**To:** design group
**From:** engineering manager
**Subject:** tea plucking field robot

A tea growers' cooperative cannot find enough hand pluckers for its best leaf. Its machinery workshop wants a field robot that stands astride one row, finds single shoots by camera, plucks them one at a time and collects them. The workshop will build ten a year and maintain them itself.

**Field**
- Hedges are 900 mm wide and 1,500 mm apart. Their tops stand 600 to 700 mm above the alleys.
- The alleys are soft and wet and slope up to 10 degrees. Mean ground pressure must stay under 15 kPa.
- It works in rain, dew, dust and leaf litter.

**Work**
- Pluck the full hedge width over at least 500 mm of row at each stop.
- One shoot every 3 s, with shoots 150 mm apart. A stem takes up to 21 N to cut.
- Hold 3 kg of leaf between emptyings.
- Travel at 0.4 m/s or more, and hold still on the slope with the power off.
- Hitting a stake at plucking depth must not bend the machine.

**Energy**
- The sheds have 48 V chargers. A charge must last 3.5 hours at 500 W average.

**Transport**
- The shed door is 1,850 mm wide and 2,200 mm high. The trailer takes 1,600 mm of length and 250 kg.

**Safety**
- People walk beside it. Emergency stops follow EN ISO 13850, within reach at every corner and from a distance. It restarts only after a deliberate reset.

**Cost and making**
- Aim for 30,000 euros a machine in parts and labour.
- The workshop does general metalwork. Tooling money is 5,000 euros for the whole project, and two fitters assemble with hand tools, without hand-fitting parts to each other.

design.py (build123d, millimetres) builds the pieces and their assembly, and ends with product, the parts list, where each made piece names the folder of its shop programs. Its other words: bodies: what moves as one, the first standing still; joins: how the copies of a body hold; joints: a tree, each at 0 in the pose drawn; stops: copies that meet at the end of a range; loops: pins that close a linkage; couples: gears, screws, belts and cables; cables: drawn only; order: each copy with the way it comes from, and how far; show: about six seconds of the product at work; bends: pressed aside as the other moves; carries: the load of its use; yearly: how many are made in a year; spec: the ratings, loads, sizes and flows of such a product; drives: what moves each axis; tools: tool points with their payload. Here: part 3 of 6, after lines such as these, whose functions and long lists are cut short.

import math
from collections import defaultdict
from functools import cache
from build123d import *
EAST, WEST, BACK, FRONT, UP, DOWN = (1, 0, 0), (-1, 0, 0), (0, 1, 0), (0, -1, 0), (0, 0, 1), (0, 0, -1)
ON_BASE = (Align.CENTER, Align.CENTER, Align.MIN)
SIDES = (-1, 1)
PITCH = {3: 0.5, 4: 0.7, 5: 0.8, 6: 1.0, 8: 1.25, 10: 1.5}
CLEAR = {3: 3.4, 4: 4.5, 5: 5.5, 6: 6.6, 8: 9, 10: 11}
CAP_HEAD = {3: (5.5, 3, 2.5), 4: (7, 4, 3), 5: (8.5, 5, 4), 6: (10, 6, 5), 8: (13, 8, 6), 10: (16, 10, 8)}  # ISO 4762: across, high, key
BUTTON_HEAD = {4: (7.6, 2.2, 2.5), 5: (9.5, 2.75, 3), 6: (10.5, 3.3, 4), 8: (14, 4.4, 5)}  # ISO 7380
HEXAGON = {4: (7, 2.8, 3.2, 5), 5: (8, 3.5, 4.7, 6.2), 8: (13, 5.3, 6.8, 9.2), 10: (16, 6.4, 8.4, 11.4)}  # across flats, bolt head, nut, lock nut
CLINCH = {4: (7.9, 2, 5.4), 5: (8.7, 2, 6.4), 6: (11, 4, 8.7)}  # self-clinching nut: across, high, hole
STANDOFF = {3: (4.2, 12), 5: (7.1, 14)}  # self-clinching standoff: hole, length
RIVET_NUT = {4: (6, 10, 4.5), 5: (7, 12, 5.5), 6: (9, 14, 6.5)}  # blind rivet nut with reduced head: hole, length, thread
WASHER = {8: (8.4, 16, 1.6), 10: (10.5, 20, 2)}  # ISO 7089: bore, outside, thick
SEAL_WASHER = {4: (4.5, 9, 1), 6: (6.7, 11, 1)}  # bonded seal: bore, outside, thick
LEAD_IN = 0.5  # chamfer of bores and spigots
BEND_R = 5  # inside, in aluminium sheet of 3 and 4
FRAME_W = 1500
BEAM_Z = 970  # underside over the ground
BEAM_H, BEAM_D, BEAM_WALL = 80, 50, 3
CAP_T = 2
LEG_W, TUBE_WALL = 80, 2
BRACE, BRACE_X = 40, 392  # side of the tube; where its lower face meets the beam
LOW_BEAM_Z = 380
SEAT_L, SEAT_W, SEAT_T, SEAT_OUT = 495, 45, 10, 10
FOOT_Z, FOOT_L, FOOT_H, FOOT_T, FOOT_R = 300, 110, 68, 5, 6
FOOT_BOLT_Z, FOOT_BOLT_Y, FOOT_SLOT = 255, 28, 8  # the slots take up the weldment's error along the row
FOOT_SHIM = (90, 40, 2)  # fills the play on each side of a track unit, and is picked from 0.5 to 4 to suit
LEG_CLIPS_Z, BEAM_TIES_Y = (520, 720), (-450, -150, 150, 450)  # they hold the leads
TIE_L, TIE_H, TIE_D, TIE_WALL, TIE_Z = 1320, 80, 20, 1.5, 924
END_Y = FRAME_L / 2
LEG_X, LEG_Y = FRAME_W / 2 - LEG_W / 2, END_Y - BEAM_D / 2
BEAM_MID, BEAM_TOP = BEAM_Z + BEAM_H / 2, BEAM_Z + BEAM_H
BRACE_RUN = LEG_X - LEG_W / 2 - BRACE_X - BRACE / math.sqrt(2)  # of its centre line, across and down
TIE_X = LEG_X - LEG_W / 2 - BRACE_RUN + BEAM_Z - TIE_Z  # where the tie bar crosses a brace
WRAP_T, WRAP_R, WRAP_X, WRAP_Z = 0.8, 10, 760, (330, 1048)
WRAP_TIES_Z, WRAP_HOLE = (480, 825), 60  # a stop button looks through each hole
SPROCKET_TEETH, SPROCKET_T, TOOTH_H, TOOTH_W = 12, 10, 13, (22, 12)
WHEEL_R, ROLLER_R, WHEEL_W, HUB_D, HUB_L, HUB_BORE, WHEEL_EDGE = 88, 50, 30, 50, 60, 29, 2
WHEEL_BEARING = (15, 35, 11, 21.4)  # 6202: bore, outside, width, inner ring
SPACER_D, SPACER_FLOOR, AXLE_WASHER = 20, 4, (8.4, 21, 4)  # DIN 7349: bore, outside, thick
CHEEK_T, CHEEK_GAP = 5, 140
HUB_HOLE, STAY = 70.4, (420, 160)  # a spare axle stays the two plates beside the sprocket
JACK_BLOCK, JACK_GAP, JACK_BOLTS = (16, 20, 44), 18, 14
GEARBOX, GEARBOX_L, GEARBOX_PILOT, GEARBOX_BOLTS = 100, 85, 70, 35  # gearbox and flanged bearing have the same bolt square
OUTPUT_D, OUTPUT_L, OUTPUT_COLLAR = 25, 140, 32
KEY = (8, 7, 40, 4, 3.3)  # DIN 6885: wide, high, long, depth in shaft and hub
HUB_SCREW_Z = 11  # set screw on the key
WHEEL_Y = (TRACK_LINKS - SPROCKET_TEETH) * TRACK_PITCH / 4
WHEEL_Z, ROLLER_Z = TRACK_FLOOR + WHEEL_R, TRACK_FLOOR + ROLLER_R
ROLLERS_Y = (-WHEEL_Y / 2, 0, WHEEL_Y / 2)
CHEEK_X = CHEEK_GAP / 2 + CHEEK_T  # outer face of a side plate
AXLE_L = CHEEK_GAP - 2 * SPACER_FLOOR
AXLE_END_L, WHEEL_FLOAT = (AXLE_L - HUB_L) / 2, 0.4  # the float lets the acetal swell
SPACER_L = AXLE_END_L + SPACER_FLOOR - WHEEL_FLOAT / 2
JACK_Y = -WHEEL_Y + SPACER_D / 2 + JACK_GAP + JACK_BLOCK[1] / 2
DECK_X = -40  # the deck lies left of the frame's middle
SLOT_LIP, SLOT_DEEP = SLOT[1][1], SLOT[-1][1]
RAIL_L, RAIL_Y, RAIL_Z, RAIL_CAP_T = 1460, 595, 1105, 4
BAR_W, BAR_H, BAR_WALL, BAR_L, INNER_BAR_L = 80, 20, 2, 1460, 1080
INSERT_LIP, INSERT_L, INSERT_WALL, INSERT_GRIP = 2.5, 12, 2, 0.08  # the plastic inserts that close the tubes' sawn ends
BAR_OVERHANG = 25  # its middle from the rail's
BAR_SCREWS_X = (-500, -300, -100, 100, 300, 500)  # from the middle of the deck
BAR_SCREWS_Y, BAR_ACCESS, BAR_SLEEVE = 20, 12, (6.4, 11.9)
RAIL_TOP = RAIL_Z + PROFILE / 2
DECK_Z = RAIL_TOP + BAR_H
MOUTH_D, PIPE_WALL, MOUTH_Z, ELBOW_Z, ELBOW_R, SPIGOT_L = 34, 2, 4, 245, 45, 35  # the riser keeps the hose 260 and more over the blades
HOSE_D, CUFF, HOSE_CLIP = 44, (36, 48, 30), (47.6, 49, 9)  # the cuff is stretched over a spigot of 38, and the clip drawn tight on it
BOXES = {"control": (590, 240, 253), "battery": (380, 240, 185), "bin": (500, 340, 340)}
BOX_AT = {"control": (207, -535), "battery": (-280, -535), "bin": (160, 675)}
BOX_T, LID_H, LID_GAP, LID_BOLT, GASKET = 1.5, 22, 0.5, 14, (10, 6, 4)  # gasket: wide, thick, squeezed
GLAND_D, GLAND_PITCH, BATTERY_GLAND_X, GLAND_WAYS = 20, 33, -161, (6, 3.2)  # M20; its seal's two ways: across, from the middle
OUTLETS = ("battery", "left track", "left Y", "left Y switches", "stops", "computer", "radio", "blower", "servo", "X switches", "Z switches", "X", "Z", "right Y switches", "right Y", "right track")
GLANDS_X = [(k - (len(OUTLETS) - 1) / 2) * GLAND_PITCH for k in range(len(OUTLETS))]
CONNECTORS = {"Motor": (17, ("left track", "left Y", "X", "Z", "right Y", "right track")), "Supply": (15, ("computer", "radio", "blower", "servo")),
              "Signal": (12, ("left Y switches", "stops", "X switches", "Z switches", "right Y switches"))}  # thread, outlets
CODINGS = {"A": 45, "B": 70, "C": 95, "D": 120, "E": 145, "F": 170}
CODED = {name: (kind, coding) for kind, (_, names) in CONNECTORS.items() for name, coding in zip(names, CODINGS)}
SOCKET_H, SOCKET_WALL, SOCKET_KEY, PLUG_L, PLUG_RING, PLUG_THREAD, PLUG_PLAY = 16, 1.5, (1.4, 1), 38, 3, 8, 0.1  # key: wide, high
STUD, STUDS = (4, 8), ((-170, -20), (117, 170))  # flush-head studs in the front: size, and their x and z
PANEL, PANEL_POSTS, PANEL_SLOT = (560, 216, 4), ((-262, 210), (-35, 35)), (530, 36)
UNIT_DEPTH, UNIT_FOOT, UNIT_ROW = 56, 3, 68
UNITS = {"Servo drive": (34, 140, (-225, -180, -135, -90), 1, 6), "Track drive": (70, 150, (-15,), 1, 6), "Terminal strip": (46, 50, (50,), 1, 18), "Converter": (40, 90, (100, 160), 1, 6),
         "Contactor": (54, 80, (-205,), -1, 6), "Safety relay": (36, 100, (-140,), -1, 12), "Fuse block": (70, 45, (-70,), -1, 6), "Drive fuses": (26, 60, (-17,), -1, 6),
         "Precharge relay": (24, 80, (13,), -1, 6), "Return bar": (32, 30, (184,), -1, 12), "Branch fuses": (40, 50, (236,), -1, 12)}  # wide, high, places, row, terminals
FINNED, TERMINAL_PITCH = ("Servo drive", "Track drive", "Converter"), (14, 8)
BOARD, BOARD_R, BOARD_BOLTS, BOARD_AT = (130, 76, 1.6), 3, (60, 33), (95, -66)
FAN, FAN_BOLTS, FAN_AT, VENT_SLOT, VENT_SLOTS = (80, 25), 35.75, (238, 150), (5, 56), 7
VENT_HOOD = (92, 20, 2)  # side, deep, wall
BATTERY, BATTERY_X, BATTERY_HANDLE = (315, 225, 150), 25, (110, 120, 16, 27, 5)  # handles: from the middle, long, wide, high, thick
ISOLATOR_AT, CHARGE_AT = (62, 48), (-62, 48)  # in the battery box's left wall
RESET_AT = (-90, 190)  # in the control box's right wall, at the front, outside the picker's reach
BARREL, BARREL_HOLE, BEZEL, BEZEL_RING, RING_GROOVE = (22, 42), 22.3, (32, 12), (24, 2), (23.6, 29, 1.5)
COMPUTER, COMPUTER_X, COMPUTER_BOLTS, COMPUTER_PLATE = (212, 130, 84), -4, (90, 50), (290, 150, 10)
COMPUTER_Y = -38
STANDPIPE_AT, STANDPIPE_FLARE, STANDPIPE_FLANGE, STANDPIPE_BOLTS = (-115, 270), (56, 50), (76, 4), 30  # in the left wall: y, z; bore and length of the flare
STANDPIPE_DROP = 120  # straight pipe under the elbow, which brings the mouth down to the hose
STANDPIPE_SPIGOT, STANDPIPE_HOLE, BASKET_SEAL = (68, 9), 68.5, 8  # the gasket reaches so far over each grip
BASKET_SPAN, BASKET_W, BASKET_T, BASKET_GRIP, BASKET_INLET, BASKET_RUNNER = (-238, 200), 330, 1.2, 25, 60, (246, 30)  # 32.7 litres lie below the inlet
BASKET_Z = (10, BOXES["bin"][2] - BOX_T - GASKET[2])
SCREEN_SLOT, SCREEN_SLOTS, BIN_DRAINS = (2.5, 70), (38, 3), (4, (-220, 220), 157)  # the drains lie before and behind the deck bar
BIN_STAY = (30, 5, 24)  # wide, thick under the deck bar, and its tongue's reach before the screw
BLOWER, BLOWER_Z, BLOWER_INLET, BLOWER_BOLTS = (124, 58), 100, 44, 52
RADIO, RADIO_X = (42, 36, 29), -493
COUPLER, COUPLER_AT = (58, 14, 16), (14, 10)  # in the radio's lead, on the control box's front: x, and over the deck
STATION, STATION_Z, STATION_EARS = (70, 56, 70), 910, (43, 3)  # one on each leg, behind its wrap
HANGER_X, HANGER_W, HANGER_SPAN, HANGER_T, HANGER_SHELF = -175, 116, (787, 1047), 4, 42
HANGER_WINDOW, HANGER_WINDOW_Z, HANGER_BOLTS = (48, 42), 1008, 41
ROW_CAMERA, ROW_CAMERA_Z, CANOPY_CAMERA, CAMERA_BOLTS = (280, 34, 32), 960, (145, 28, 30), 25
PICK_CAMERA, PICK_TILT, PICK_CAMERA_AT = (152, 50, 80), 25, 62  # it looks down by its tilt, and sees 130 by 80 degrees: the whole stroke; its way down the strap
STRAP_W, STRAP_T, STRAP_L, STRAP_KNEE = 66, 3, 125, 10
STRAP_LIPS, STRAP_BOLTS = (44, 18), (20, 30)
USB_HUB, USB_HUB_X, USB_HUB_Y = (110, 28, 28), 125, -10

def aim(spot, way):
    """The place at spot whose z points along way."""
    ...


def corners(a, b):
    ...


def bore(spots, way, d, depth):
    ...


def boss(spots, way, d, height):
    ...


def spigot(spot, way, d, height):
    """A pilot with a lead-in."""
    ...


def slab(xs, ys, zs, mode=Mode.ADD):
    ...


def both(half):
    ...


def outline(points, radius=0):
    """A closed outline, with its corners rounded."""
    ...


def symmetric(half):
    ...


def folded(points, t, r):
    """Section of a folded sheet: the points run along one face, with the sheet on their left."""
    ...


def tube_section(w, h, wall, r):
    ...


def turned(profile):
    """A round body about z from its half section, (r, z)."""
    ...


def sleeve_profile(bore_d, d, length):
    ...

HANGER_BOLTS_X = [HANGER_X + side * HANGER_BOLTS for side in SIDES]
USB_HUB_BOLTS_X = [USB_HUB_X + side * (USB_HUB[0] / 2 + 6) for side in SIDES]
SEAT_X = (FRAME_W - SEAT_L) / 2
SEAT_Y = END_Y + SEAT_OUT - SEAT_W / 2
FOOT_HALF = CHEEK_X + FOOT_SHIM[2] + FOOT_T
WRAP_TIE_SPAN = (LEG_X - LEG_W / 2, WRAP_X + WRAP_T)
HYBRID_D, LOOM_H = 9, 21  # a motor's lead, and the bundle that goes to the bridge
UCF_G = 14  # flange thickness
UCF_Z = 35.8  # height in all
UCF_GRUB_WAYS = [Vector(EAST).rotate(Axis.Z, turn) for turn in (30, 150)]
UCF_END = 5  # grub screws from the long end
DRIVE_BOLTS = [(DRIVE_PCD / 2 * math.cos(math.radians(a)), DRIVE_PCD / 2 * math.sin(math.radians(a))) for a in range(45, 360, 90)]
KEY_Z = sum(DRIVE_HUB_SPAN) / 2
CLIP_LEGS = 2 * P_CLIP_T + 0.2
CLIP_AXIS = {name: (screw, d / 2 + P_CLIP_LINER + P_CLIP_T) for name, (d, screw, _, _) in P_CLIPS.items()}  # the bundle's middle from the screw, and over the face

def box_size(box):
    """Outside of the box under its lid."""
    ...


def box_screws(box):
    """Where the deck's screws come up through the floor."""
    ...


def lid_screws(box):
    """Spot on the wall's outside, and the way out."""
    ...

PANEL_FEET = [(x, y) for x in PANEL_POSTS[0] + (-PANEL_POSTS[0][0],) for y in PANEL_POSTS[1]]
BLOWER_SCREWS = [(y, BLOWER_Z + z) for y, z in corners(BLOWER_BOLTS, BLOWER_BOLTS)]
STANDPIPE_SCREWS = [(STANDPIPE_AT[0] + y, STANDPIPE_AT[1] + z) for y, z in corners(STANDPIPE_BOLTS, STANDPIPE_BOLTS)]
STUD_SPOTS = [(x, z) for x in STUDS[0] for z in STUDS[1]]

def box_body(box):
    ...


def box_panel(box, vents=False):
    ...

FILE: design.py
COMPUTER_SCREWS = [(COMPUTER_X + x, COMPUTER_Y + y) for x, y in corners(*COMPUTER_BOLTS)]


def box_lid(box):
    long, deep, high = BOXES[box]
    low, bend = high - LID_H, 2 * BOX_T

    def section(half):
        return folded([(half, low), (half, high), (-half, high), (-half, low)], BOX_T, BOX_T)

    with BuildPart() as lid:
        extrude(Plane.YZ * section(deep / 2), amount=long / 2 - bend - BOX_T, both=True)
        extrude(Plane.XZ * section(long / 2), amount=deep / 2 - bend - BOX_T, both=True)
        for side in SIDES:  # the long flanges close the corners
            slab(both(long / 2), (side * deep / 2, side * (deep / 2 - BOX_T)), (low, high - bend - BOX_T))
        for spot, out in lid_screws(box):
            bore([spot], out, CLEAR[4], 2 * BOX_T)
        if box == "battery":
            bore([(x, y, high) for x, y in COMPUTER_SCREWS], DOWN, CLEAR[4], BOX_T)
    return lid.part


def lid_gasket(box):
    long, deep, _ = BOXES[box]
    with BuildPart() as gasket:
        extrude(tube_section(long - 2 * BOX_T - LID_GAP, deep - 2 * BOX_T - LID_GAP, GASKET[0], 2), amount=GASKET[1])
    return gasket.part


@cache
def make_control_box():
    return box_body("control")


@cache
def make_control_front():
    return box_panel("control")


@cache
def make_control_back():
    return box_panel("control", vents=True)


@cache
def make_control_lid():
    return box_lid("control")


@cache
def make_control_gasket():
    return lid_gasket("control")


@cache
def make_battery_box():
    return box_body("battery")


@cache
def make_battery_panel():
    return box_panel("battery")


@cache
def make_battery_lid():
    return box_lid("battery")


@cache
def make_battery_gasket():
    return lid_gasket("battery")


@cache
def make_bin_body():
    return box_body("bin")


@cache
def make_bin_panel():
    return box_panel("bin")


@cache
def make_bin_lid():
    return box_lid("bin")


@cache
def make_bin_gasket():
    """Its frame lies on the bin's rim and the basket's sides, and a strip on each of the basket's ends."""
    (left, right), (wide, thick, _) = BASKET_SPAN, GASKET
    with BuildPart() as gasket:
        add(lid_gasket("bin"))
        for span in ((left + BASKET_SEAL - wide, left + BASKET_SEAL), (right - BASKET_SEAL, right - BASKET_SEAL + wide)):
            slab(span, both(BASKET_W / 2), (0, thick))
    return gasket.part


@cache
def make_basket():
    """Floor and ends; their tops are folded in as grips. The buds come in by one end, and the other is the screen that keeps them out of the blower."""
    (left, right), (low, high), (wide, long), (across, rows) = BASKET_SPAN, BASKET_Z, SCREEN_SLOT, SCREEN_SLOTS
    with BuildPart() as basket:
        section = folded([(left + BASKET_GRIP, high), (left, high), (left, low), (right, low), (right, high), (right - BASKET_GRIP, high)], BASKET_T, BASKET_T)
        extrude(Plane.XZ * section, amount=BASKET_W / 2 - BASKET_T, both=True)
        bore([(left, *STANDPIPE_AT)], EAST, BASKET_INLET, BASKET_T)
        with BuildSketch(Plane.YZ.offset(right)):
            with Locations((0, (low + high) / 2)):
                with GridLocations(3 * wide, long + 12, across, rows):
                    SlotOverall(long, wide, rotation=90)
        extrude(amount=-BASKET_T, mode=Mode.SUBTRACT)
    return basket.part


@cache
def make_basket_side():
    """Its lower edge is a runner, which stands on the bin's floor and reaches to both its ends."""
    (left, right), high, (reach, runner) = BASKET_SPAN, BASKET_Z[1], BASKET_RUNNER
    with BuildPart() as panel:
        edge = [(-reach, BOX_T), (reach, BOX_T), (reach, runner), (right, runner), (right, high), (left, high), (left, runner), (-reach, runner)]
        extrude(Plane.XZ * outline(edge, 2 * BASKET_T), amount=BASKET_T / 2, both=True)
    return panel.part


@cache
def make_bin_stay():
    """The bin's screw clamps its tongue under the deck bar at z = 0; behind the bar it carries the bin's floor."""
    wide, thick, front = BIN_STAY
    step = BAR_W / 2 - BAR_SCREWS_Y + 0.5
    end = BOX_AT["bin"][1] + box_size("bin")[1] / 2 - RAIL_Y - BAR_OVERHANG - BAR_SCREWS_Y
    with BuildPart() as stay:
        extrude(Plane.YZ * outline([(-front, -thick), (end, -thick), (end, BAR_H), (step, BAR_H), (step, 0), (-front, 0)]), amount=wide / 2, both=True)
        bore([(0, 0, -thick)], UP, CLEAR[6], thick)
    return stay.part


STANDPIPE_END = (-STANDPIPE_FLARE[1] - ELBOW_R, 0, -ELBOW_R - STANDPIPE_DROP - SPIGOT_L)


@cache
def make_standpipe():
    """Takes the hose from below, and brings the buds in above the leaf that lies in the basket. Its flange lies on the bin at x = 0."""
    (mouth, long), (side, thick), (x, _, z) = STANDPIPE_FLARE, STANDPIPE_FLANGE, STANDPIPE_END
    with BuildLine(Plane.XZ) as way:
        Line((x, z), (x, -ELBOW_R))
        RadiusArc((x, -ELBOW_R), (-long, 0), ELBOW_R)
    with BuildPart() as pipe:
        with BuildSketch(Plane.YZ):
            RectangleRounded(side, side, 8)
        extrude(amount=-thick)
        spigot((0, 0, 0), EAST, *STANDPIPE_SPIGOT)
        bore([(0, 0, 0)], EAST, mouth, STANDPIPE_SPIGOT[1])
        boss([(x, 0, z + CUFF[2])], UP, HOSE_D, SPIGOT_L - CUFF[2] - 1)  # the hose's stop
        for wall, mode in ((PIPE_WALL, Mode.ADD), (0, Mode.SUBTRACT)):
            with Locations(aim((0, 0, 0), WEST)):
                Cone(mouth / 2 + wall, MOUTH_D / 2 + wall, long, align=ON_BASE, mode=mode)
            with BuildSketch(Plane(origin=STANDPIPE_END)):
                Circle(MOUTH_D / 2 + wall)
            sweep(path=way.wire(), mode=mode)
        bore([(0, y, z) for y, z in corners(STANDPIPE_BOLTS, STANDPIPE_BOLTS)], WEST, CLEAR[5], thick)
    return pipe.part


def unit_screws(name):
    _, _, places, row, _ = UNITS[name]
    return [(x, row * UNIT_ROW + y) for x in places for y in both(UNIT_DEPTH / 2 + 5)]


BOARD_SCREWS = [(BOARD_AT[0] + x, BOARD_AT[1] + y) for x, y in corners(*BOARD_BOLTS)]


@cache
def make_mounting_plate():
    long, deep, thick = PANEL
    with BuildPart() as plate:
        with BuildSketch():
            RectangleRounded(long, deep, 6)
            SlotOverall(*PANEL_SLOT, mode=Mode.SUBTRACT)  # the cables come up through it
        extrude(amount=thick)
        bore([(x, y, 0) for x, y in PANEL_FEET], UP, CLEAR[5], thick)
        bore([(x, y, 0) for name in UNITS for x, y in unit_screws(name)], UP, 4, thick)
        bore([(x, y, 0) for x, y in BOARD_SCREWS], UP, STANDOFF[3][0], thick)
    return plate.part


@cache
def make_motion_board():
    with BuildPart() as board:
        with BuildSketch():
            RectangleRounded(*BOARD[:2], BOARD_R)
        extrude(amount=BOARD[2])
        bore([(x, y, 0) for x, y in corners(*BOARD_BOLTS)], UP, 3.2, BOARD[2])
    return board.part


@cache
def make_computer_plate():
    long, deep, thick = COMPUTER_PLATE
    with BuildPart() as plate:
        with BuildSketch():
            with Locations((0, COMPUTER_Y)):
                RectangleRounded(long, deep, 6)
        extrude(amount=thick)
        bore([(x, y, 0) for x, y in COMPUTER_SCREWS], UP, CLEAR[4], thick)
    return plate.part


# ---------------------------------------------------------------- camera brackets

HANGER_SHELF_Y = -HANGER_SHELF + CANOPY_CAMERA[1] / 2
ROW_CAMERA_SCREWS_Z = ROW_CAMERA_Z - 2


@cache
def make_hanging_plate():
    """Its back lies on the beam at y = 0; the top is folded forward as a shelf."""
    low, high = HANGER_SPAN
    with BuildPart() as plate:
        extrude(Plane.YZ * folded([(0, low), (0, high), (-HANGER_SHELF, high)], HANGER_T, BEND_R), amount=HANGER_W / 2, both=True)
        with BuildSketch(Plane.XZ):
            with Locations((0, HANGER_WINDOW_Z)):
                RectangleRounded(*HANGER_WINDOW, 2)
        extrude(amount=HANGER_T, mode=Mode.SUBTRACT)
        bore([(x, 0, BEAM_MID) for x in both(HANGER_BOLTS)], FRONT, CLEAR[6], HANGER_T)
        bore([(x, 0, ROW_CAMERA_SCREWS_Z) for x in both(CAMERA_BOLTS)], FRONT, CLEAR[4], HANGER_T)
        bore([(x, HANGER_SHELF_Y, high) for x in both(CAMERA_BOLTS)], DOWN, CLEAR[4], HANGER_T)
    return plate.part


STRAP_FACE = Pos(0, STRAP_KNEE, BEAM_Z) * Rot(-PICK_TILT, 0, 0)  # its y is the way that the camera looks
PICK_CAMERA_ON = Pos(0, STRAP_T + PICK_CAMERA[1], -PICK_CAMERA_AT)
PICK_SCREWS_Z = [z - PICK_CAMERA_AT for z in both(CAMERA_BOLTS)]


@cache
def make_camera_strap():
    """Hangs under the front beam, whose face is y = 0, and holds the picking camera by its back."""
    t, (top, lip) = STRAP_T, STRAP_LIPS
    knee, foot, toe = ((STRAP_FACE * Pos(0, y, z)).position for y, z in ((0, 0), (0, -STRAP_L), (lip + t, -STRAP_L)))
    with BuildPart() as strap:
        extrude(Plane.YZ * folded([(top, BEAM_Z), *[(p.Y, p.Z) for p in (knee, foot, toe)]], t, BEND_R), amount=STRAP_W / 2, both=True)
        bore([(x, STRAP_BOLTS[1], BEAM_Z) for x in both(STRAP_BOLTS[0])], DOWN, CLEAR[6], t)
        with Locations(*[STRAP_FACE * Pos(0, 0, z) for z in PICK_SCREWS_Z]):
            Cylinder(CLEAR[5] / 2, 4 * t, rotation=(90, 0, 0), mode=Mode.SUBTRACT)
    return strap.part


# ---------------------------------------------------------------- bought units

INSERT_DEPTH = 12


@cache
def make_row_camera():
    """A stereo bar: its back on y = 0, its lenses to the front."""
    long, deep, high = ROW_CAMERA
    with BuildPart() as camera:
        slab(both(long / 2), (-deep, 0), both(high / 2))
        fillet(camera.edges().filter_by(Axis.Y), 6)
        slab(both(100), (-deep, 1 - deep), both(8), Mode.SUBTRACT)
        bore([(x, 0, ROW_CAMERA_SCREWS_Z - ROW_CAMERA_Z) for x in both(CAMERA_BOLTS)], FRONT, 4, INSERT_DEPTH)
    return camera.part


@cache
def make_row_camera_window():
    with BuildPart() as window:
        slab(both(100), (-ROW_CAMERA[1], 1 - ROW_CAMERA[1]), both(8))
        boss([(x, -ROW_CAMERA[1], 0) for x in both(85)], FRONT, 12, 1)
    return window.part


@cache
def make_canopy_camera():
    long, deep, high = CANOPY_CAMERA
    with BuildPart() as camera:
        slab(both(long / 2), both(deep / 2), (0, high))
        fillet(camera.edges().filter_by(Axis.Y), 10)
        bore([(x, -deep / 2, high / 2) for x in (-48, -12, 14, 48)], BACK, 11, 1.5)  # lenses and projector
        bore([(x, 0, 0) for x in both(CAMERA_BOLTS)], UP, 4, INSERT_DEPTH)
    return camera.part


@cache
def make_picking_camera():
    """Looks back under the gantry from y = 0."""
    long, deep, high = PICK_CAMERA
    with BuildPart() as camera:
        slab(both(long / 2), (-deep, 0), both(high / 2))
        fillet(camera.edges().filter_by(Axis.Y), 16)
        bore([(x, 0, -8) for x in both(54)], FRONT, 30, 6)  # lenses
        bore([(0, -deep, z) for z in both(CAMERA_BOLTS)], BACK, 5, INSERT_DEPTH)
    return camera.part


@cache
def make_usb_hub():
    long, deep, high = USB_HUB
    with BuildPart() as hub:
        slab(both(long / 2), both(deep / 2), (0, high))
        fillet(hub.edges().filter_by(Axis.X).group_by(Axis.Z)[-1], 3)
        slab(both(long / 2 + 11), both(deep / 2), (0, 3))
        bore([(x - USB_HUB_X, 0, 0) for x in USB_HUB_BOLTS_X], UP, CLEAR[4], 3)
    return hub.part


COMPUTER_SCREEN, COMPUTER_AERIAL = ((-96, -32), (42, 78)), ((42, 84), (30, 78))  # on its face: x and z


@cache
def make_vision_computer():
    long, deep, high = COMPUTER
    with BuildPart() as case:
        slab(both(long / 2), both(deep / 2), (0, high))
        fillet(case.edges().filter_by(Axis.Y), 5)
        with Locations((0, 4, high)):
            with GridLocations(10, 1, 19, 1):
                Box(5, deep - 8, 16, mode=Mode.SUBTRACT)  # cooling fins
        boss([(5, -deep / 2, 58)], FRONT, 20, 12)  # sockets
        boss([(-5, -deep / 2, 32)], FRONT, 10, 10)
        bore([(x, y, 0) for x, y in corners(*COMPUTER_BOLTS)], UP, 4, INSERT_DEPTH)
    return case.part

@cache
def make_computer_face(xs, zs, radius):
    with BuildPart() as face:
        slab(xs, (-COMPUTER[1] / 2 - 3, -COMPUTER[1] / 2), zs)
        fillet(face.edges().filter_by(Axis.Y), radius)
    return face.part


BATTERY_THREAD = 12


@cache
def make_battery():
    long, deep, high = BATTERY
    with BuildPart() as pack:
        slab((BATTERY_X - long / 2, BATTERY_X + long / 2), both(deep / 2), (0, high))
        fillet(pack.edges().filter_by(Axis.Z), 6)
        boss([(BATTERY_X - long / 2, y, 120) for y in (CHARGE_AT[0], 0, ISOLATOR_AT[0])], WEST, 16, 8)  # charge port and terminals
        bore([(x, y, 0) for x, y in box_screws("battery")], UP, 6, BATTERY_THREAD)
        apart, span, wide, rise, thick = BATTERY_HANDLE
        for x in both(apart):  # two handles
            across = (BATTERY_X + x - wide / 2, BATTERY_X + x + wide / 2)
            slab(across, both(span / 2), (high, high + rise))
            slab(across, both(span / 2 - thick), (high, high + rise - thick), Mode.SUBTRACT)
    return pack.part


def panel_body():
    """Its bezel lies on the wall at z = 0, over an O-ring."""
    with BuildPart() as body:
        boss([(0, 0, 0)], UP, *BEZEL)
        spigot((0, 0, 0), DOWN, *BARREL)
        add(turned(sleeve_profile(*RING_GROOVE)), mode=Mode.SUBTRACT)
    return body.part


@cache
def make_isolator():
    with BuildPart() as switch:
        add(panel_body())
        slab(both(4), both(15), (BEZEL[1], BEZEL[1] + 10))  # the handle
    return switch.part


@cache
def make_charge_socket():
    with BuildPart() as socket_body:
        add(panel_body())
        spigot((0, 0, BEZEL[1]), UP, 27, 5)  # the cap
    return socket_body.part


@cache
def make_reset_button():
    """The cap lies flush in its collar, so that no brush presses it."""
    with BuildPart() as button:
        add(panel_body())
        bore([(0, 0, BEZEL[1])], DOWN, 24, 4)
        spigot((0, 0, BEZEL[1] - 4), UP, 22, 4)
    return button.part


def pole_spot(name, pole):
    wide, high, _, row, _ = UNITS[name]
    return (9 - wide / 2 + TERMINAL_PITCH[0] * (pole // 6), row * TERMINAL_PITCH[1] * (pole % 6 - 2.5), high + 10)


@cache
def make_unit(name):
    """A drive, converter or switchgear unit with a foot, fins if it runs warm, and rows of six terminals."""
    wide, high, _, _, count = UNITS[name]
    with BuildPart() as unit:
        slab(both(wide / 2), both(UNIT_DEPTH / 2), (0, high))
        slab(both(wide / 2), both(UNIT_DEPTH / 2 + 10), (0, UNIT_FOOT))
        if name in FINNED:
            with Locations((wide / 2, 0, high / 2 + 4)):
                with GridLocations(1, 8, 1, 6):
                    Box(12, 4, high - 8, mode=Mode.SUBTRACT)
        spots = [pole_spot(name, pole) for pole in range(count)]
        slab((spots[0][0] - 6, spots[-1][0] + 6), both(UNIT_DEPTH / 2 - 4), (high, high + 10))
        bore(spots, DOWN, 4.5, 6)
        bore([(0, y, 0) for y in both(UNIT_DEPTH / 2 + 5)], UP, CLEAR[4], UNIT_FOOT)
    return unit.part


@cache
def make_fan():
    side, thick = FAN
    with BuildPart() as fan:
        with BuildSketch():
            RectangleRounded(side, side, 4)
            Circle(side / 2 - 2, mode=Mode.SUBTRACT)
        extrude(amount=thick)
        boss([(0, 0, 0)], UP, 35, thick - 2)
        with PolarLocations(26, 4, 45):
            Box(30, 3, 3, align=ON_BASE)  # struts
        with Locations((0, 0, thick / 2 + 1)):
            with PolarLocations(26, 7):
                Box(20, 16, 1.2, rotation=(40, 0, 0))  # blades
        bore([(x, y, 0) for x, y in corners(FAN_BOLTS, FAN_BOLTS)], UP, 4.4, thick)
    return fan.part


@cache
def make_vent_hood():
    """Lies on the box at y = 0, and is open below."""
    side, deep, wall = VENT_HOOD
    with BuildPart() as hood:
        slab(both(side / 2), (0, deep), both(side / 2))
        fillet(hood.edges().filter_by(Axis.Y), 5)
        bore([(0, 0, 0)], BACK, FAN[0] - 4, deep - wall)
        slab(both(30), (0, deep - wall), (-side / 2, 0), Mode.SUBTRACT)
        bore([(x, 0, z) for x, z in corners(FAN_BOLTS, FAN_BOLTS)], BACK, 4, INSERT_DEPTH)
    return hood.part


BLOWER_FOOT = 4


@cache
def make_blower():
    """Draws through z = 0 and blows out along +y."""
    across, high = BLOWER
    with BuildPart() as blower:
        with BuildSketch():
            RectangleRounded(across, across, 8)
        extrude(amount=BLOWER_FOOT)
        boss([(0, 0, 0)], UP, across - 4, high)
        fillet(blower.edges().group_by(Axis.Z)[-1], 12)
        boss([(0, 0, high)], UP, 62, 38)  # the motor
        boss([(24, 0, 34)], BACK, 38, 82)
        bore([(0, 0, 0)], UP, BLOWER_INLET, 20)
        bore([(0, 0, 16)], UP, across - 22, 34)
        bore([(24, 0, 34)], BACK, 32, 82)
        bore([(x, y, 0) for x, y in corners(BLOWER_BOLTS, BLOWER_BOLTS)], UP, CLEAR[5], BLOWER_FOOT)
    return blower.part


RADIO_BOLT = DECK_X + BAR_SCREWS_X[0] - RADIO_X


@cache
def make_radio():
    long, deep, high = RADIO
    with BuildPart() as radio:
        slab(both(long / 2), both(deep / 2), (0, high))
        fillet(radio.edges().filter_by(Axis.Z), 3)
        slab((RADIO_BOLT - 8, 0), both(8), (0, 5))
        boss([(0, 0, high)], UP, 11, 20)
        boss([(RADIO_BOLT, 0, 0)], UP, 12, INSERT_DEPTH)
        bore([(RADIO_BOLT, 0, 0)], UP, 6, INSERT_DEPTH)
    return radio.part


@cache
def make_radio_aerial():
    return turned([(0, 0), (5.5, 0), (12, 5), (12, 8), (0, 8)])


@cache
def make_lead_coupler():
    """It sticks on y = 0."""
    long, deep, high = COUPLER
    with BuildPart() as coupler:
        slab(both(long / 2), (-deep, 0), both(high / 2))
        fillet(coupler.edges().filter_by(Axis.X), 3)
        for side in SIDES:
            bore([(side * long / 2, -deep / 2, 0)], (-side, 0, 0), 5, 6)
    return coupler.part


@cache
def make_stop_station():
    """It is screwed on by two ears at z = 0; the button stands on its +y side."""
    (long, deep, high), (bolt, ear) = STATION, STATION_EARS
    with BuildPart() as station:
        slab(both(long / 2), both(deep / 2), (0, high))
        fillet(station.edges().filter_by(Axis.Y).group_by(Axis.Z)[-1], 7)
        slab(both(bolt + 7), both(10), (0, ear))
        boss([(x, -deep / 2, high / 2) for x in both(12)], FRONT, 12, 6)  # glands
        bore([(x, 0, 0) for x in both(bolt)], UP, CLEAR[4], ear)
    return station.part


@cache
def make_stop_button():
    return turned([(0, 0), (14.5, 0), (14.5, 11), (10, 11), (10, 20), (20, 22), (20, 32), (14, 38), (0, 39)])


@cache
def make_gland():
    """It seats on the wall's outside at z = 0, and its seal closes on two leads."""
    with BuildPart() as gland:
        with BuildSketch():
            RegularPolygon(12.5, 6, major_radius=False)
        extrude(amount=6)
        add(turned([(0, -9), (GLAND_D / 2, -9), (GLAND_D / 2, 9), (12, 9), (12, 21), (8, 27), (0, 27)]))
        bore([(0, 0, -9)], UP, 13, 24)
        bore([(0, y, -9) for y in both(GLAND_WAYS[1])], UP, GLAND_WAYS[0], 36)
    return gland.part


def keyed_circle(d, coding, play=0):
    """The mouth of a socket between its two keys, or with play the nose of its plug."""
    wide, high = SOCKET_KEY
    with BuildSketch() as mouth:
        Circle(d / 2 - SOCKET_WALL - play)
        with PolarLocations(d / 2 - SOCKET_WALL, 2, angular_range=CODINGS[coding], endpoint=True):
            Rectangle(2 * (high + play), wide + 2 * play, mode=Mode.SUBTRACT)
    return mouth.sketch


@cache
def make_panel_socket(kind, coding):
    """It seats on the wall's outside at z = 0."""
    d = CONNECTORS[kind][0]
    with BuildPart() as body:
        with BuildSketch():
            RegularPolygon(12, 6, major_radius=False)
        extrude(amount=4)
        spigot((0, 0, 0), UP, d, SOCKET_H)
        spigot((0, 0, 0), DOWN, GLAND_D, 12)
        extrude(Plane.XY.offset(SOCKET_H) * keyed_circle(d, coding), amount=-PLUG_THREAD, mode=Mode.SUBTRACT)
    return body.part


@cache
def make_plug(kind, coding):
    """Its knurled ring begins at z = 0."""
    # the ring turns on the body, and is drawn in one with it
    d = CONNECTORS[kind][0]
    r = d / 2 + PLUG_RING
    with BuildPart() as body:
        add(turned([(0, 0), (r, 0), (r, 14), (r - 2, 14), (r - 2, PLUG_L - 8), (r - 4, PLUG_L), (0, PLUG_L)]))
        bore([(0, 0, 0)], UP, d, PLUG_THREAD)
        extrude(Plane.XY.offset(PLUG_THREAD) * keyed_circle(d, coding, PLUG_PLAY), amount=LEAD_IN - PLUG_THREAD)
        with PolarLocations(r, 8):
            Cylinder(0.8, 14, align=ON_BASE, mode=Mode.SUBTRACT)
    return body.part


@cache
def make_panel_nut(d):
    with BuildPart() as nut:
        with BuildSketch():
            RegularPolygon(d / 2 + 3, 6, major_radius=False)
            Circle(d / 2, mode=Mode.SUBTRACT)
        extrude(amount=6)
    return nut.part


# ---------------------------------------------------------------- standard parts

def shank(m, length):
    return [(0, -length), (m / 2 - 0.6 * PITCH[m], -length), (m / 2, 0.6 * PITCH[m] - length), (m / 2, 0)]


def socket(key, top, depth):
    with BuildSketch(Plane.XY.offset(top)) as recess:
        RegularPolygon(key / 2, 6, major_radius=False)
    extrude(recess.sketch, amount=-depth, mode=Mode.SUBTRACT)


@cache
def make_cap_screw(m, length):
    across, high, key = CAP_HEAD[m]
    with BuildPart() as screw:
        add(turned(shank(m, length) + [(across / 2, 0), (across / 2, 0.9 * high), (0.45 * across, high), (0, high)]))
        socket(key, high, 0.55 * high)
    return screw.part


@cache
def make_button_screw(m, length):
    across, high, key = BUTTON_HEAD[m]
    with BuildPart() as screw:
        add(turned(shank(m, length) + [(across / 2, 0), (across / 2, 0.15 * high), (0.43 * across, 0.55 * high), (0.24 * across, high), (0, high)]))
        socket(key, high, 0.6 * high)
    return screw.part


@cache
def make_hex_bolt(m, length):
    flats, high, *_ = HEXAGON[m]
    with BuildPart() as bolt:
        add(turned(shank(m, length) + [(0, 0)]))
        with BuildSketch():
            RegularPolygon(flats / 2, 6, major_radius=False)
        extrude(amount=high)
    return bolt.part


@cache
def make_set_screw(m, length):
    with BuildPart() as screw:
        add(turned(shank(m, length) + [(0, 0)]))
        socket(m / 2, 0, 2)
    return screw.part


@cache
def make_thumb_screw(m, length):
    with BuildPart() as screw:
        add(turned(shank(m, length) + [(4, 0), (4, 6), (8, 6), (8, 9.5), (0, 9.5)]))
        with Locations((0, 0, 8)):
            with PolarLocations(8, 12):
                Cylinder(0.8, 4, mode=Mode.SUBTRACT)  # knurl
    return screw.part


@cache
def make_lock_nut(m):
    flats, _, high, whole = HEXAGON[m]
    with BuildPart() as nut:
        with BuildSketch():
            RegularPolygon(flats / 2, 6, major_radius=False)
        extrude(amount=high)
        boss([(0, 0, high)], UP, 0.94 * flats, whole - high)
        bore([(0, 0, 0)], UP, m, 2 * high)
    return nut.part


@cache
def make_clinch_nut(m):
    across, high, hole = CLINCH[m]
    return turned([(m / 2, -0.9), (hole / 2, -0.9), (hole / 2, 0), (across / 2, 0), (across / 2, high), (m / 2, high)])


@cache
def make_standoff(m):
    return turned(sleeve_profile(m, *STANDOFF[m]))


@cache
def make_rivet_nut(m):
    hole, length, _ = RIVET_NUT[m]  # its thin head lies flush in the deburred hole; head and fold are left out
    return turned([(m / 2, -length), (hole / 2, -length), (hole / 2, 0), (m / 2, 0)])


@cache
def make_washer(bore_d, across, thick):
    return turned(sleeve_profile(bore_d, across, thick))


@cache
def make_pin(d, length):
    r, lead = d / 2, d / 10
    return turned([(0, 0), (r - lead, 0), (r, lead), (r, length - lead), (r - lead, length), (0, length)])


@cache
def make_stud():
    d, length = STUD
    return turned([(0, 0), (d / 2, 0), (d / 2, length - LEAD_IN), (d / 2 - LEAD_IN, length), (0, length)])


@cache
def make_bonded_seal(m):
    return turned(sleeve_profile(*SEAL_WASHER[m]))


@cache
def make_o_ring():
    bore_d, cord = BEZEL_RING
    with BuildPart() as ring:
        Torus((bore_d + cord) / 2, cord / 2)
    return ring.part


@cache
def make_slot_nut(m):
    """For slot 8: it bears on the lips at z = 0, the slot runs along x."""
    with BuildPart() as nut:
        extrude(Plane.YZ * outline(symmetric([(4.35, -6.4), (6.75, -4), (6.75, 0), (3.9, 0), (3.9, 1.2)])), amount=10, both=True)
        bore([(0, 0, 1.2)], DOWN, m, 7.6)
    return nut.part


@cache
def make_inner_ring(bearing):
    bore_d, _, width, shoulder = bearing
    return turned(sleeve_profile(bore_d, shoulder, width))


@cache
def make_outer_ring(bearing):
    """With its balls and seals."""
    _, across, width, shoulder = bearing
    seal, rim = shoulder / 2 + 0.05, across / 2 - 0.1 * across
    return turned([(seal, 0.3), (rim, 0.3), (rim, 0), (across / 2, 0), (across / 2, width), (rim, width), (rim, width - 0.3), (seal, width - 0.3)])


# ---------------------------------------------------------------- where each copy stands, and when it goes in
# Every screw without a lock nut goes in with medium threadlocker, but for those of the lids; it is not listed as a join

places, bodies, joins, order = defaultdict(list), {"frame": []}, [], []
joints, couples, stops, drives, bends = [], [], [], [], []


def figures(vector):
    return [round(n, 4) + 0 for n in vector]


class Bench:
    """A frame of reference in which copies are placed, one step of the assembly after another."""

    def __init__(self, at, body, steps):
        self.at, self.body, self.steps = at, body, steps

    def within(self, at=Location(), body=None):
        return Bench(self.at * at, body or self.body, self.steps)

    def aside(self, at=Location(), body=None):
        """A group that is built first and put in as one."""
        return Bench(self.at * at, body or self.body, [])

    def point(self, spot=(0, 0, 0)):
        return figures((self.at * Pos(*spot)).position)

    def way(self, way):
        return figures((self.at * Pos(*way)).position - self.at.position)

    def lay(self, name, spots=Location(), body=None):
        spots = spots if isinstance(spots, list) else [spots]
        copies = [f"{name}-{len(places[name]) + k + 1}" for k in range(len(spots))]
        places[name] += [self.at * spot for spot in spots]
        bodies.setdefault(body or self.body, []).extend(copies)
        return copies

    def step(self, copies, way, travel=0):
        self.steps.append({"put": [*copies], **({"in_place": way} if isinstance(way, str) else {"from": self.way(way), "travel": travel})})
        return copies

    def put(self, name, spots=Location(), way=UP, travel=100, body=None):
        return self.step(self.lay(name, spots, body), way, travel)

    def fix(self, name, spots, way, travel=None, body=None):
        """Screws, nuts and the like, which come along their own axis from the side that their heads face."""
        travel = travel or 15 + (int(name.rpartition("x")[2]) if "x" in name.rpartition(" ")[2] else 0)
        return self.put(name, [aim(spot, way) for spot in spots], way, travel, body)

    def mount(self, group, name, way, travel):
        self.steps.append({"group": name, "steps": group.steps})
        self.step([f"@{name}"], way, travel)

    def joint(self, name, kind, on, spot, way, **more):
        joints.append({"name": name, "type": kind, "on": on, "moves": more.pop("moves", name), "at": self.point(spot), "axis": self.way(way), **more})


def join(how, copies, *others):
    joins.extend([copy, other, how] for copy in copies for other in others)


def lying(spot, x, z):
    return Plane(origin=spot, x_dir=x, z_dir=z).location


def opposite(way):
    return tuple(-n for n in way)


def facing(side):
    """Half a turn for what stands on the other side."""
    return Rot(0, 0, 0 if side > 0 else 180)


def bearing(bench, size, spot, way, inner_body, outer_body, travel=40):
    """It stands on the spot and reaches along the way that it comes from."""
    rings = bench.lay(f"Inner ring {size}", aim(spot, way), inner_body) + bench.lay(f"Outer ring {size}", aim(spot, way), outer_body)
    return bench.step(rings, way, travel)


floor = Bench(Location(), "frame", order)
HAND = {-1: "left", 1: "right"}
TRACK_DRIVE = {"rated": 60, "peak": 150, "speed": 320, "brake": True}  # 1.27 N m x 50 x 0.95, for 0.5 m/s; a turn on the spot asks 35


def fit_axle(group):
    group.put("Axle", travel=AXLE_L)
    for end in SIDES:
        group.fix("Axle spacer", [(0, 0, end * (HUB_L + WHEEL_FLOAT) / 2)], (0, 0, end), SPACER_L + 10)


def clamp_axles(unit, side, spots):
    """On the side plate that lies on this side."""
    unit.fix("Axle washer", [(side * CHEEK_X, y, z) for y, z in spots], (side, 0, 0))
    unit.fix("Cap screw M8x30", [(side * (CHEEK_X + AXLE_WASHER[2]), y, z) for y, z in spots], (side, 0, 0))


def build_wheel(unit, side, name, piece, y, z):
    group = unit.aside(Pos(0, y, z) * Rot(0, side * 90, 0))
    wheel_copy = group.put(piece, body=name)[0]
    for end in SIDES:
        outer = bearing(group, 6202, (0, 0, end * (HUB_L / 2 - WHEEL_BEARING[2])), (0, 0, end), "frame", name)[1]
        join("press", [outer], wheel_copy)
    fit_axle(group)
    unit.mount(group, name, (side, 0, 0), 100)
    clamp_axles(unit, -side, [(y, z)])
    unit.joint(name, "hinge", "frame", (0, y, z), EAST)
    return wheel_copy


def build_track(side):
    hand, out = HAND[side], (side, 0, 0)
    unit = floor.aside(Pos(side * LEG_X, 0, 0))
    drive = f"{hand} track"
    unit.put("Side plate", Pos(-side * (CHEEK_X - CHEEK_T / 2), 0, 0))
    shaft = unit.within(Pos(0, WHEEL_Y, WHEEL_Z) * Rot(0, side * 90, 0), drive)
    motor = shaft.step(shaft.lay("Gear motor", body="frame") + shaft.lay("Gear motor output"), DOWN, 120)
    square = corners(GEARBOX_BOLTS, GEARBOX_BOLTS)
    shaft.fix("Cap screw M10x16", [(x, y, CHEEK_T - CHEEK_X) for x, y in square], UP, body="frame")
    shaft.put("Key", lying((OUTPUT_D / 2 - KEY[3], 0, KEY_Z), UP, EAST), EAST, 30)
    shaft.put("Sprocket hub", travel=OUTPUT_L + 10)
    sprocket = shaft.put("Sprocket", travel=OUTPUT_L)[0]
    shaft.fix("Cap screw M6x20", [(x, y, SPROCKET_T / 2) for x, y in DRIVE_BOLTS], UP)
    shaft.fix("Set screw M6x8", [(OUTPUT_D / 2 - KEY[3] + KEY[1] + 8, 0, HUB_SCREW_Z)], EAST)
    unit.joint(drive, "hinge", "frame", (0, WHEEL_Y, WHEEL_Z), EAST)
    drives.append({"joint": drive, "by": motor, **TRACK_DRIVE})
    axles = {f"{hand} idler": ("Idler", -WHEEL_Y, WHEEL_Z), **{f"{hand} roller {k + 1}": ("Roller", y, ROLLER_Z) for k, y in enumerate(ROLLERS_Y)}}
    wheels = {name: build_wheel(unit, side, name, *axle) for name, axle in axles.items()}
    stay = unit.aside(Pos(0, *STAY) * Rot(0, 90, 0))
    fit_axle(stay)
    unit.mount(stay, f"{hand} stay", out, 100)
    clamp_axles(unit, -side, [STAY])
    track = unit.put("Rubber track", Pos(0, 0, WHEEL_Z), "wound")[0]  # it is endless, and is laid over the wheels with the idler slack
    couples.extend({"follows": name, "drive": drive, "between": [copy, sprocket], "belt": track} for name, copy in wheels.items())
    outer = unit.aside()
    outer.put("Side plate", Pos(side * (CHEEK_X - CHEEK_T / 2), 0, 0))
    flange = Bench(shaft.at * Pos(0, 0, CHEEK_X), "frame", outer.steps)
    flange.step(flange.lay("Flange bearing housing") + flange.lay("Flange bearing outer ring") + flange.lay("Flange bearing inner ring", body=drive), UP, 40)
    flange.fix("Hex bolt M10x35", [(x, y, UCF_G) for x, y in square], UP)
    flange.fix("Lock nut M10", [(x, y, -CHEEK_T) for x, y in square], DOWN, 25)
    unit.mount(outer, f"{hand} outer plate", out, 100)
    for way in UCF_GRUB_WAYS:
        shaft.fix("Set screw M6x6", [tuple(way * (OUTPUT_D / 2 - 0.01 + 6) + (0, 0, CHEEK_X + UCF_Z - UCF_END))], tuple(way))
    clamp_axles(unit, side, [(y, z) for _, y, z in axles.values()] + [STAY])
    for end in SIDES:
        x = end * (CHEEK_GAP - JACK_BLOCK[0]) / 2
        unit.put("Jack block", Pos(x, JACK_Y, WHEEL_Z), BACK, 60)
        unit.fix("Cap screw M6x20", [(end * CHEEK_X, JACK_Y, WHEEL_Z + z) for z in both(JACK_BOLTS)], (end, 0, 0))
        unit.fix("Set screw M8x45", [(x, SPACER_D / 2 + 45 - WHEEL_Y, WHEEL_Z)], BACK)  # tensions the track; the axle screws then clamp the idler
    floor.mount(unit, f"{hand} track unit", out, 200)


def build_portal():
    portal = floor.aside()
    beams = {-1: portal.put("Front beam", Pos(0, -LEG_Y, BEAM_MID))[0]}
    upper = portal.put("Side beam", [Pos(side * LEG_X, 0, BEAM_MID) * Rot(0, 0, 90) for side in SIDES], BACK)
    beams[1] = portal.put("Rear beam", Pos(0, LEG_Y, BEAM_MID), BACK)[0]
    join("weld", upper, *beams.values())
    for side in SIDES:
        legs = []
        for end, beam in beams.items():
            x, y = side * LEG_X, end * LEG_Y
            leg = portal.put("Leg", Pos(x, y, FOOT_Z) * facing(-end), DOWN)[0]
            middle = (side * (LEG_X - (LEG_W + BRACE_RUN) / 2), end * (END_Y - BRACE / 2), BEAM_Z - BRACE_RUN / 2)
            join("weld", portal.put("Knee brace", Pos(*middle) * Rot(0, side * 45, 0), (0, end, 0)), beam, leg)
            join("weld", portal.put("Foot", Pos(x, y, FOOT_Z) * facing(-end), DOWN) + [beam], leg)
            join("weld", portal.put("Beam cap", lying((side * (FRAME_W / 2 - CAP_T), y, BEAM_MID), UP, (side, 0, 0)), (side, 0, 0)), beam)
            join("weld", portal.put("Seat strip", lying((side * SEAT_X, end * SEAT_Y, BEAM_TOP + SEAT_T / 2), (side, 0, 0), (0, 0, side * end))), beam)
            legs.append(leg)
        join("weld", portal.put("Side beam", Pos(side * LEG_X, 0, LOW_BEAM_Z) * Rot(0, 0, 90), (side, 0, 0)), *legs)
        for end, leg in zip(SIDES, legs):
            x, y, inward = side * LEG_X, end * (END_Y - BEAM_D), (0, -end, 0)
            join("crimp", portal.fix("Rivet nut M4", [(x, y, STATION_Z + z) for z in both(STATION_EARS[0])], inward, 30), leg)
        join("crimp", portal.fix("Rivet nut M5", [(x, y, z) for z in LEG_CLIPS_Z], inward, 30), leg)  # in the rear leg only
        join("crimp", portal.fix("Rivet nut M6", [(side * TIE_X, END_Y, TIE_Z)], BACK, 30), f"Knee brace-{len(places['Knee brace'])}")
    for m, spots, way in ((6, [(x, -END_Y, BEAM_MID) for x in HANGER_BOLTS_X], FRONT), (6, [(x, STRAP_BOLTS[1] - END_Y, BEAM_Z) for x in both(STRAP_BOLTS[0])], DOWN),
                          (4, [(x, USB_HUB_Y - LEG_Y, BEAM_TOP) for x in USB_HUB_BOLTS_X], UP)):
        join("crimp", portal.fix(f"Rivet nut M{m}", spots, way, 30), beams[-1])
    floor.mount(portal, "portal", UP, 200)
    for cheek in SIDES:
        spots = [(x, leg + y, FOOT_BOLT_Z) for x in both(LEG_X) for leg, y in corners(LEG_Y, FOOT_BOLT_Y)]
        floor.put("Foot shim", [Pos(x + cheek * (CHEEK_X + FOOT_SHIM[2] / 2), y, FOOT_BOLT_Z) for x, y in corners(LEG_X, LEG_Y)], DOWN, 50)
        floor.fix("Washer M10", [(x + cheek * FOOT_HALF, y, z) for x, y, z in spots], (cheek, 0, 0))
        floor.fix("Hex bolt M10x30", [(x + cheek * (FOOT_HALF + WASHER[10][2]), y, z) for x, y, z in spots], (cheek, 0, 0))
        floor.fix("Lock nut M10", [(x + cheek * CHEEK_GAP / 2, y, z) for x, y, z in spots], (-cheek, 0, 0), 25)


def close_ends(bench, name, tube, middle, length, wide_way):
    """Of a tube that lies along x."""
    for side in SIDES:
        out = (side, 0, 0)
        join("press", bench.put(name, lying(Vector(middle) + Vector(out) * length / 2, wide_way, out), out, INSERT_L + 8), tube)


def p_clip(bench, name, spot, along, out, screw="Cap screw M5x10"):
    clip, at = bench.within(lying(spot, along, out)), Pos(-CLIP_AXIS[name][0], 0, 0)
    clip.step(clip.lay(f"{name} band", at) + clip.lay(f"{name} liner", at), UP, 30)
    clip.fix(screw, [(0, 0, CLIP_LEGS)], UP)


def station_place(side, end):
    """On the leg's inner face, with the button outward."""
    return lying((side * LEG_X, end * (END_Y - BEAM_D), STATION_Z), (0, 0, -side * end), (0, -end, 0))


TRACK_MOTOR_X, TRACK_TIE_Y = LEG_X - CHEEK_X - GEARBOX_L / 2, 440


def build_stops_and_ties():
    for side, end in corners(1, 1):
        station = floor.within(station_place(side, end))
        station.step(station.lay("Stop station") + station.lay("Stop button", aim((0, STATION[1] / 2, STATION[2] / 2), BACK)), UP, 60)
        station.fix("Button screw M4x16", [(x, 0, STATION_EARS[1]) for x in both(STATION_EARS[0])], UP)
    for k, side in enumerate(SIDES):
        for z in LEG_CLIPS_Z:
            p_clip(floor, "Lead clip", (side * LEG_X, END_Y - BEAM_D, z), (side, 0, 0), FRONT, "Cap screw M5x16")
        for y in BEAM_TIES_Y:
            name, over = ("Loom tie", LOOM_H) if side > 0 > y else ("Beam tie", 0)
            join("tie", floor.put(name, lying((side * (LEG_X - HYBRID_D / 2), y, BEAM_MID + over / 2), EAST, FRONT), "tied"), f"Side beam-{k + 1}")
        join("tie", floor.put("Gear motor tie", lying((side * TRACK_MOTOR_X, TRACK_TIE_Y, WHEEL_Z + HYBRID_D / 2), EAST, FRONT), "tied"), f"Gear motor-{k + 1}")


def build_wraps():
    for side in SIDES:
        wrap = floor.put("Leg wrap", facing(side), (side, 0, 0), 300)[0]
        for k, end in enumerate(SIDES):
            spots = [Pos(side * sum(WRAP_TIE_SPAN) / 2, end * (LEG_Y + WRAP_T / 2), z) * facing(-end) for z in WRAP_TIES_Z]
            join("tie", floor.put("Wrap tie", spots, "tied"), wrap, f"Leg-{side + 2 + k}")
    tie, middle = floor.aside(), (0, END_Y + TIE_D / 2, TIE_Z)
    close_ends(tie, "Tie bar insert", tie.put("Tie bar", Pos(middle))[0], middle, TIE_L, UP)
    floor.mount(tie, "tie bar", BACK, 100)
    floor.fix("Cap screw M6x20", [(x, END_Y + TIE_WALL, TIE_Z) for x in both(TIE_X)], BACK, 50)


def build_cameras():
    floor.put("USB hub", Pos(USB_HUB_X, USB_HUB_Y - LEG_Y, BEAM_TOP))
    floor.fix("Button screw M4x16", [(x, USB_HUB_Y - LEG_Y, BEAM_TOP + 3) for x in USB_HUB_BOLTS_X], UP)
    plate, top = floor.aside(Pos(HANGER_X, -END_Y, 0)), HANGER_SPAN[1]
    plate.put("Hanging plate")
    plate.put("Canopy camera", Pos(0, HANGER_SHELF_Y, top))
    plate.fix("Cap screw M4x10", [(x, HANGER_SHELF_Y, top - HANGER_T) for x in both(CAMERA_BOLTS)], DOWN)
    at = Pos(0, -HANGER_T, ROW_CAMERA_Z)
    plate.step(plate.lay("Row camera", at) + plate.lay("Row camera window", at), FRONT, 50)
    plate.fix("Cap screw M4x10", [(x, 0, ROW_CAMERA_SCREWS_Z) for x in both(CAMERA_BOLTS)], BACK)
    floor.mount(plate, "row cameras", FRONT, 100)
    floor.fix("Cap screw M6x20", [(x, -END_Y - HANGER_T, BEAM_MID) for x in HANGER_BOLTS_X], FRONT)
    strap = floor.within(Pos(0, -END_Y, 0))
    strap.put("Camera strap", way=DOWN)
    strap.fix("Cap screw M6x20", [(x, STRAP_BOLTS[1], BEAM_Z - STRAP_T) for x in both(STRAP_BOLTS[0])], DOWN)
    face = strap.within(STRAP_FACE)
    face.put("Picking camera", PICK_CAMERA_ON, BACK)
    face.fix("Button screw M5x12", [(0, 0, z) for z in PICK_SCREWS_Z], FRONT)


def box_shell(box, body, front, back):
    """The welded box with its clinch nuts."""
    bench = floor.aside(Pos(*BOX_AT[box], DECK_Z))
    shell = bench.put(body)[0]
    walls = {side: bench.put(name, Pos(0, side * (box_size(box)[1] - BOX_T) / 2, 0), (0, side, 0))[0] for side, name in zip(SIDES, (front, back))}
    join("weld", list(walls.values()), shell)
    for out in sorted({out for _, out in lid_screws(box)}):
        spots = [tuple(Vector(spot) - Vector(out) * BOX_T) for spot, way in lid_screws(box) if way == out]
        join("press", bench.fix("Clinch nut M4", spots, opposite(out)), walls.get(out[1], shell))
    if box != "battery":
        join("press", bench.fix("Clinch nut M6", [(x, y, BOX_T) for x, y in box_screws(box)], UP), shell)
    return bench, shell, walls


def box_top(bench, box, name):
    lid = bench.aside()
    top = lid.put(f"{name} lid")[0]
    join("glue", lid.put(f"{name} gasket", Pos(0, 0, BOXES[box][2] - BOX_T - GASKET[1]), DOWN, 40), top)
    return lid


def box_shut(bench, lid, box, screw):
    bench.mount(lid, f"{box} lid", UP, 60)
    for out in sorted({out for _, out in lid_screws(box)}):
        bench.fix(screw, [tuple(Vector(spot) + Vector(out) * (BOX_T + LID_GAP)) for spot, way in lid_screws(box) if way == out], out)


def connector(outlet_name, half):
    kind, coding = CODED[outlet_name]
    return f"{kind} {half} {coding}"


def fit_glands(bench, xs, names=("Cable gland",)):
    bench.step([copy for x, name in zip(xs, names) for copy in bench.lay(name, aim((x, 0, 0), DOWN))], DOWN, 30)
    bench.fix("Gland nut", [(x, 0, BOX_T) for x in xs], UP, 20)


def fit_in_wall(bench, box, side, name, spot):
    """A switch or socket on its O-ring, in the left or the right wall."""
    out = (side, 0, 0)
    at = lying((side * box_size(box)[0] / 2, *spot), BACK, out)
    fitting = bench.aside(at)
    fitting.put(name)
    fitting.put("O-ring 24x2", Pos(0, 0, RING_GROOVE[2] / 2), DOWN, 50)
    bench.mount(fitting, name.lower(), out, 60)
    bench.within(at).fix("Barrel nut", [(0, 0, -BOX_T)], DOWN, 60)


PANEL_Z = STANDOFF[5][1]
BOARD_Z = PANEL_Z + STANDOFF[3][1]


def build_control_box():
    box, shell, walls = box_shell("control", "Control box", "Control front", "Control back")
    join("press", box.put("Stud M4x8", [aim((x, -box_size("control")[1] / 2, z), BACK) for x, z in STUD_SPOTS], FRONT, 20), walls[-1])
    join("press", box.put("Standoff M5x14", [Pos(x, y, 0) for x, y in PANEL_FEET], DOWN, 30), shell)
    fit_glands(box, GLANDS_X[:1])
    fit_glands(box, GLANDS_X[1:], [connector(name, "socket") for name in OUTLETS[1:]])
    back, vent_screws = box_size("control")[1] / 2, [(x, FAN_AT[1] + z) for x, z in corners(FAN_BOLTS, FAN_BOLTS)]
    box.put("Vent hood", Pos(-FAN_AT[0], back, FAN_AT[1]), BACK, 30)
    box.fix("Cap screw M4x10", [(x - FAN_AT[0], back - BOX_T, z) for x, z in vent_screws], FRONT)
    panel, top = box.aside(), PANEL_Z + PANEL[2]
    plate = panel.put("Mounting plate", Pos(0, 0, PANEL_Z))[0]
    join("press", panel.put("Standoff M3x12", [Pos(x, y, PANEL_Z) for x, y in BOARD_SCREWS], DOWN, 30), plate)
    panel.put("Motion board", Pos(*BOARD_AT, BOARD_Z))
    panel.fix("Cap screw M3x8", [(x, y, BOARD_Z + BOARD[2]) for x, y in BOARD_SCREWS], UP)
    for name, (_, _, xs, row, _) in UNITS.items():
        panel.put(name, [Pos(x, row * UNIT_ROW, top) for x in xs], travel=200)
        panel.fix("Cap screw M4x8", [(x, y, top + UNIT_FOOT) for x, y in unit_screws(name)], UP)
    box.mount(panel, "mounting plate", UP, 260)
    box.fix("Cap screw M5x12", [(x, y, top) for x, y in PANEL_FEET], UP)
    box.put("Vent hood", Pos(FAN_AT[0], back, FAN_AT[1]), BACK, 30)
    box.put("Fan", aim((FAN_AT[0], back - BOX_T, FAN_AT[1]), FRONT), UP, 160)
    box.fix("Cap screw M4x35", [(FAN_AT[0] + x, back - BOX_T - FAN[1], z) for x, z in vent_screws], FRONT)
    fit_in_wall(box, "control", 1, "Reset button", RESET_AT)
    box_shut(box, box_top(box, "control", "Control"), "control", "Button screw M4x8")
    return box

def build_battery_box():
    box, shell, _ = box_shell("battery", "Battery box", "Battery panel", "Battery panel")
    fit_glands(box, [BATTERY_GLAND_X])
    for name, spot in (("Isolator", ISOLATOR_AT), ("Charge socket", CHARGE_AT)):
        fit_in_wall(box, "battery", -1, name, spot)
    join("glue", box.fix("Bonded seal M6", [(x, y, BOX_T) for x, y in box_screws("battery")], UP), shell)  # they stay when the pack is lifted out
    box.put("Battery", Pos(0, 0, BOX_T + SEAL_WASHER[6][2]), travel=200)
    lid, top = box_top(box, "battery", "Battery"), BOXES["battery"][2]
    lid.put("Computer plate", Pos(0, 0, top))
    at = Pos(COMPUTER_X, COMPUTER_Y, top + COMPUTER_PLATE[2])
    computer = lid.put("Vision computer", at)[0]
    lid.fix("Bonded seal M4", [(x, y, top - BOX_T) for x, y in COMPUTER_SCREWS], DOWN)
    lid.fix("Button screw M4x20", [(x, y, top - BOX_T - SEAL_WASHER[4][2]) for x, y in COMPUTER_SCREWS], DOWN)
    join("glue", lid.put("Status display", at, FRONT, 30) + lid.put("Network aerial", at, FRONT, 30), computer)
    box_shut(box, lid, "battery", "Button screw M4x8")
    return box


def fit_cuff(bench, spigot_copy):
    """The cuff covers the spigot from z = 0 on, and comes from below."""
    cuff = bench.put("Hose cuff", way=DOWN, travel=50)
    join("press", cuff, spigot_copy)
    join("clamp", bench.put("Hose clip", Pos(0, 0, (CUFF[2] - HOSE_CLIP[2]) / 2), DOWN, 40), *cuff)


def build_bin():
    box, shell, _ = box_shell("bin", "Bin", "Bin panel", "Bin panel")
    half = box_size("bin")[0] / 2
    join("press", box.fix("Clinch nut M5", [(half - BOX_T, y, z) for y, z in BLOWER_SCREWS], WEST), shell)
    join("press", box.fix("Clinch nut M5", [(BOX_T - half, y, z) for y, z in STANDPIPE_SCREWS], EAST), shell)
    box.put("Blower", lying((half, 0, BLOWER_Z), DOWN, EAST), EAST, 40)
    box.fix("Cap screw M5x10", [(half + BLOWER_FOOT, y, z) for y, z in BLOWER_SCREWS], EAST)
    inlet = Pos(-half, *STANDPIPE_AT)
    pipe = box.put("Standpipe", inlet, WEST, 40)[0]
    box.fix("Cap screw M5x10", [(-half - STANDPIPE_FLANGE[1], y, z) for y, z in STANDPIPE_SCREWS], WEST)
    fit_cuff(box.within(inlet * Pos(*STANDPIPE_END) * facing(-1)), pipe)
    basket = box.aside()
    body = basket.put("Basket")[0]
    for side in SIDES:
        runner = basket.put("Basket side", Pos(0, side * (BASKET_W - BASKET_T) / 2, 0), (0, side, 0))
        join("weld", runner, body)
        join("rests", runner, shell)
    box.mount(basket, "basket", UP, 360)
    box_shut(box, box_top(box, "bin", "Bin"), "bin", "Thumb screw")
    return box


def slot_nuts(bench, m, spots, along, out, span):
    """They slide in from the nearer end of a rail; the spots lie on its face, and span is its reach along its way."""
    for side, end in zip(SIDES, span):
        near = sorted((spot for spot in spots if (Vector(spot).dot(Vector(along)) > sum(span) / 2) == (side > 0)), key=lambda spot: side * Vector(spot).dot(Vector(along)))
        for spot in near:
            at = lying(Vector(spot) - Vector(out) * SLOT_LIP, along, out)
            bench.put(f"Slot nut M{m}", at, tuple(Vector(along) * side), round(abs(end - Vector(spot).dot(Vector(along))) + 20))


def stand_on_bars(deck, group, name, spots, screw, stay=0):
    """The stay is the thickness of what the screws clamp under the bar."""
    deck.fix("Bar sleeve", [(x, y, RAIL_TOP + BAR_WALL) for x, y in spots], UP, 30)
    deck.mount(group, name, UP, 300)
    if stay:
        deck.put("Bin stay", [Pos(x, y, RAIL_TOP) for x, y in spots], DOWN)
    deck.fix(screw, [(x, y, RAIL_TOP - stay) for x, y in spots], DOWN)
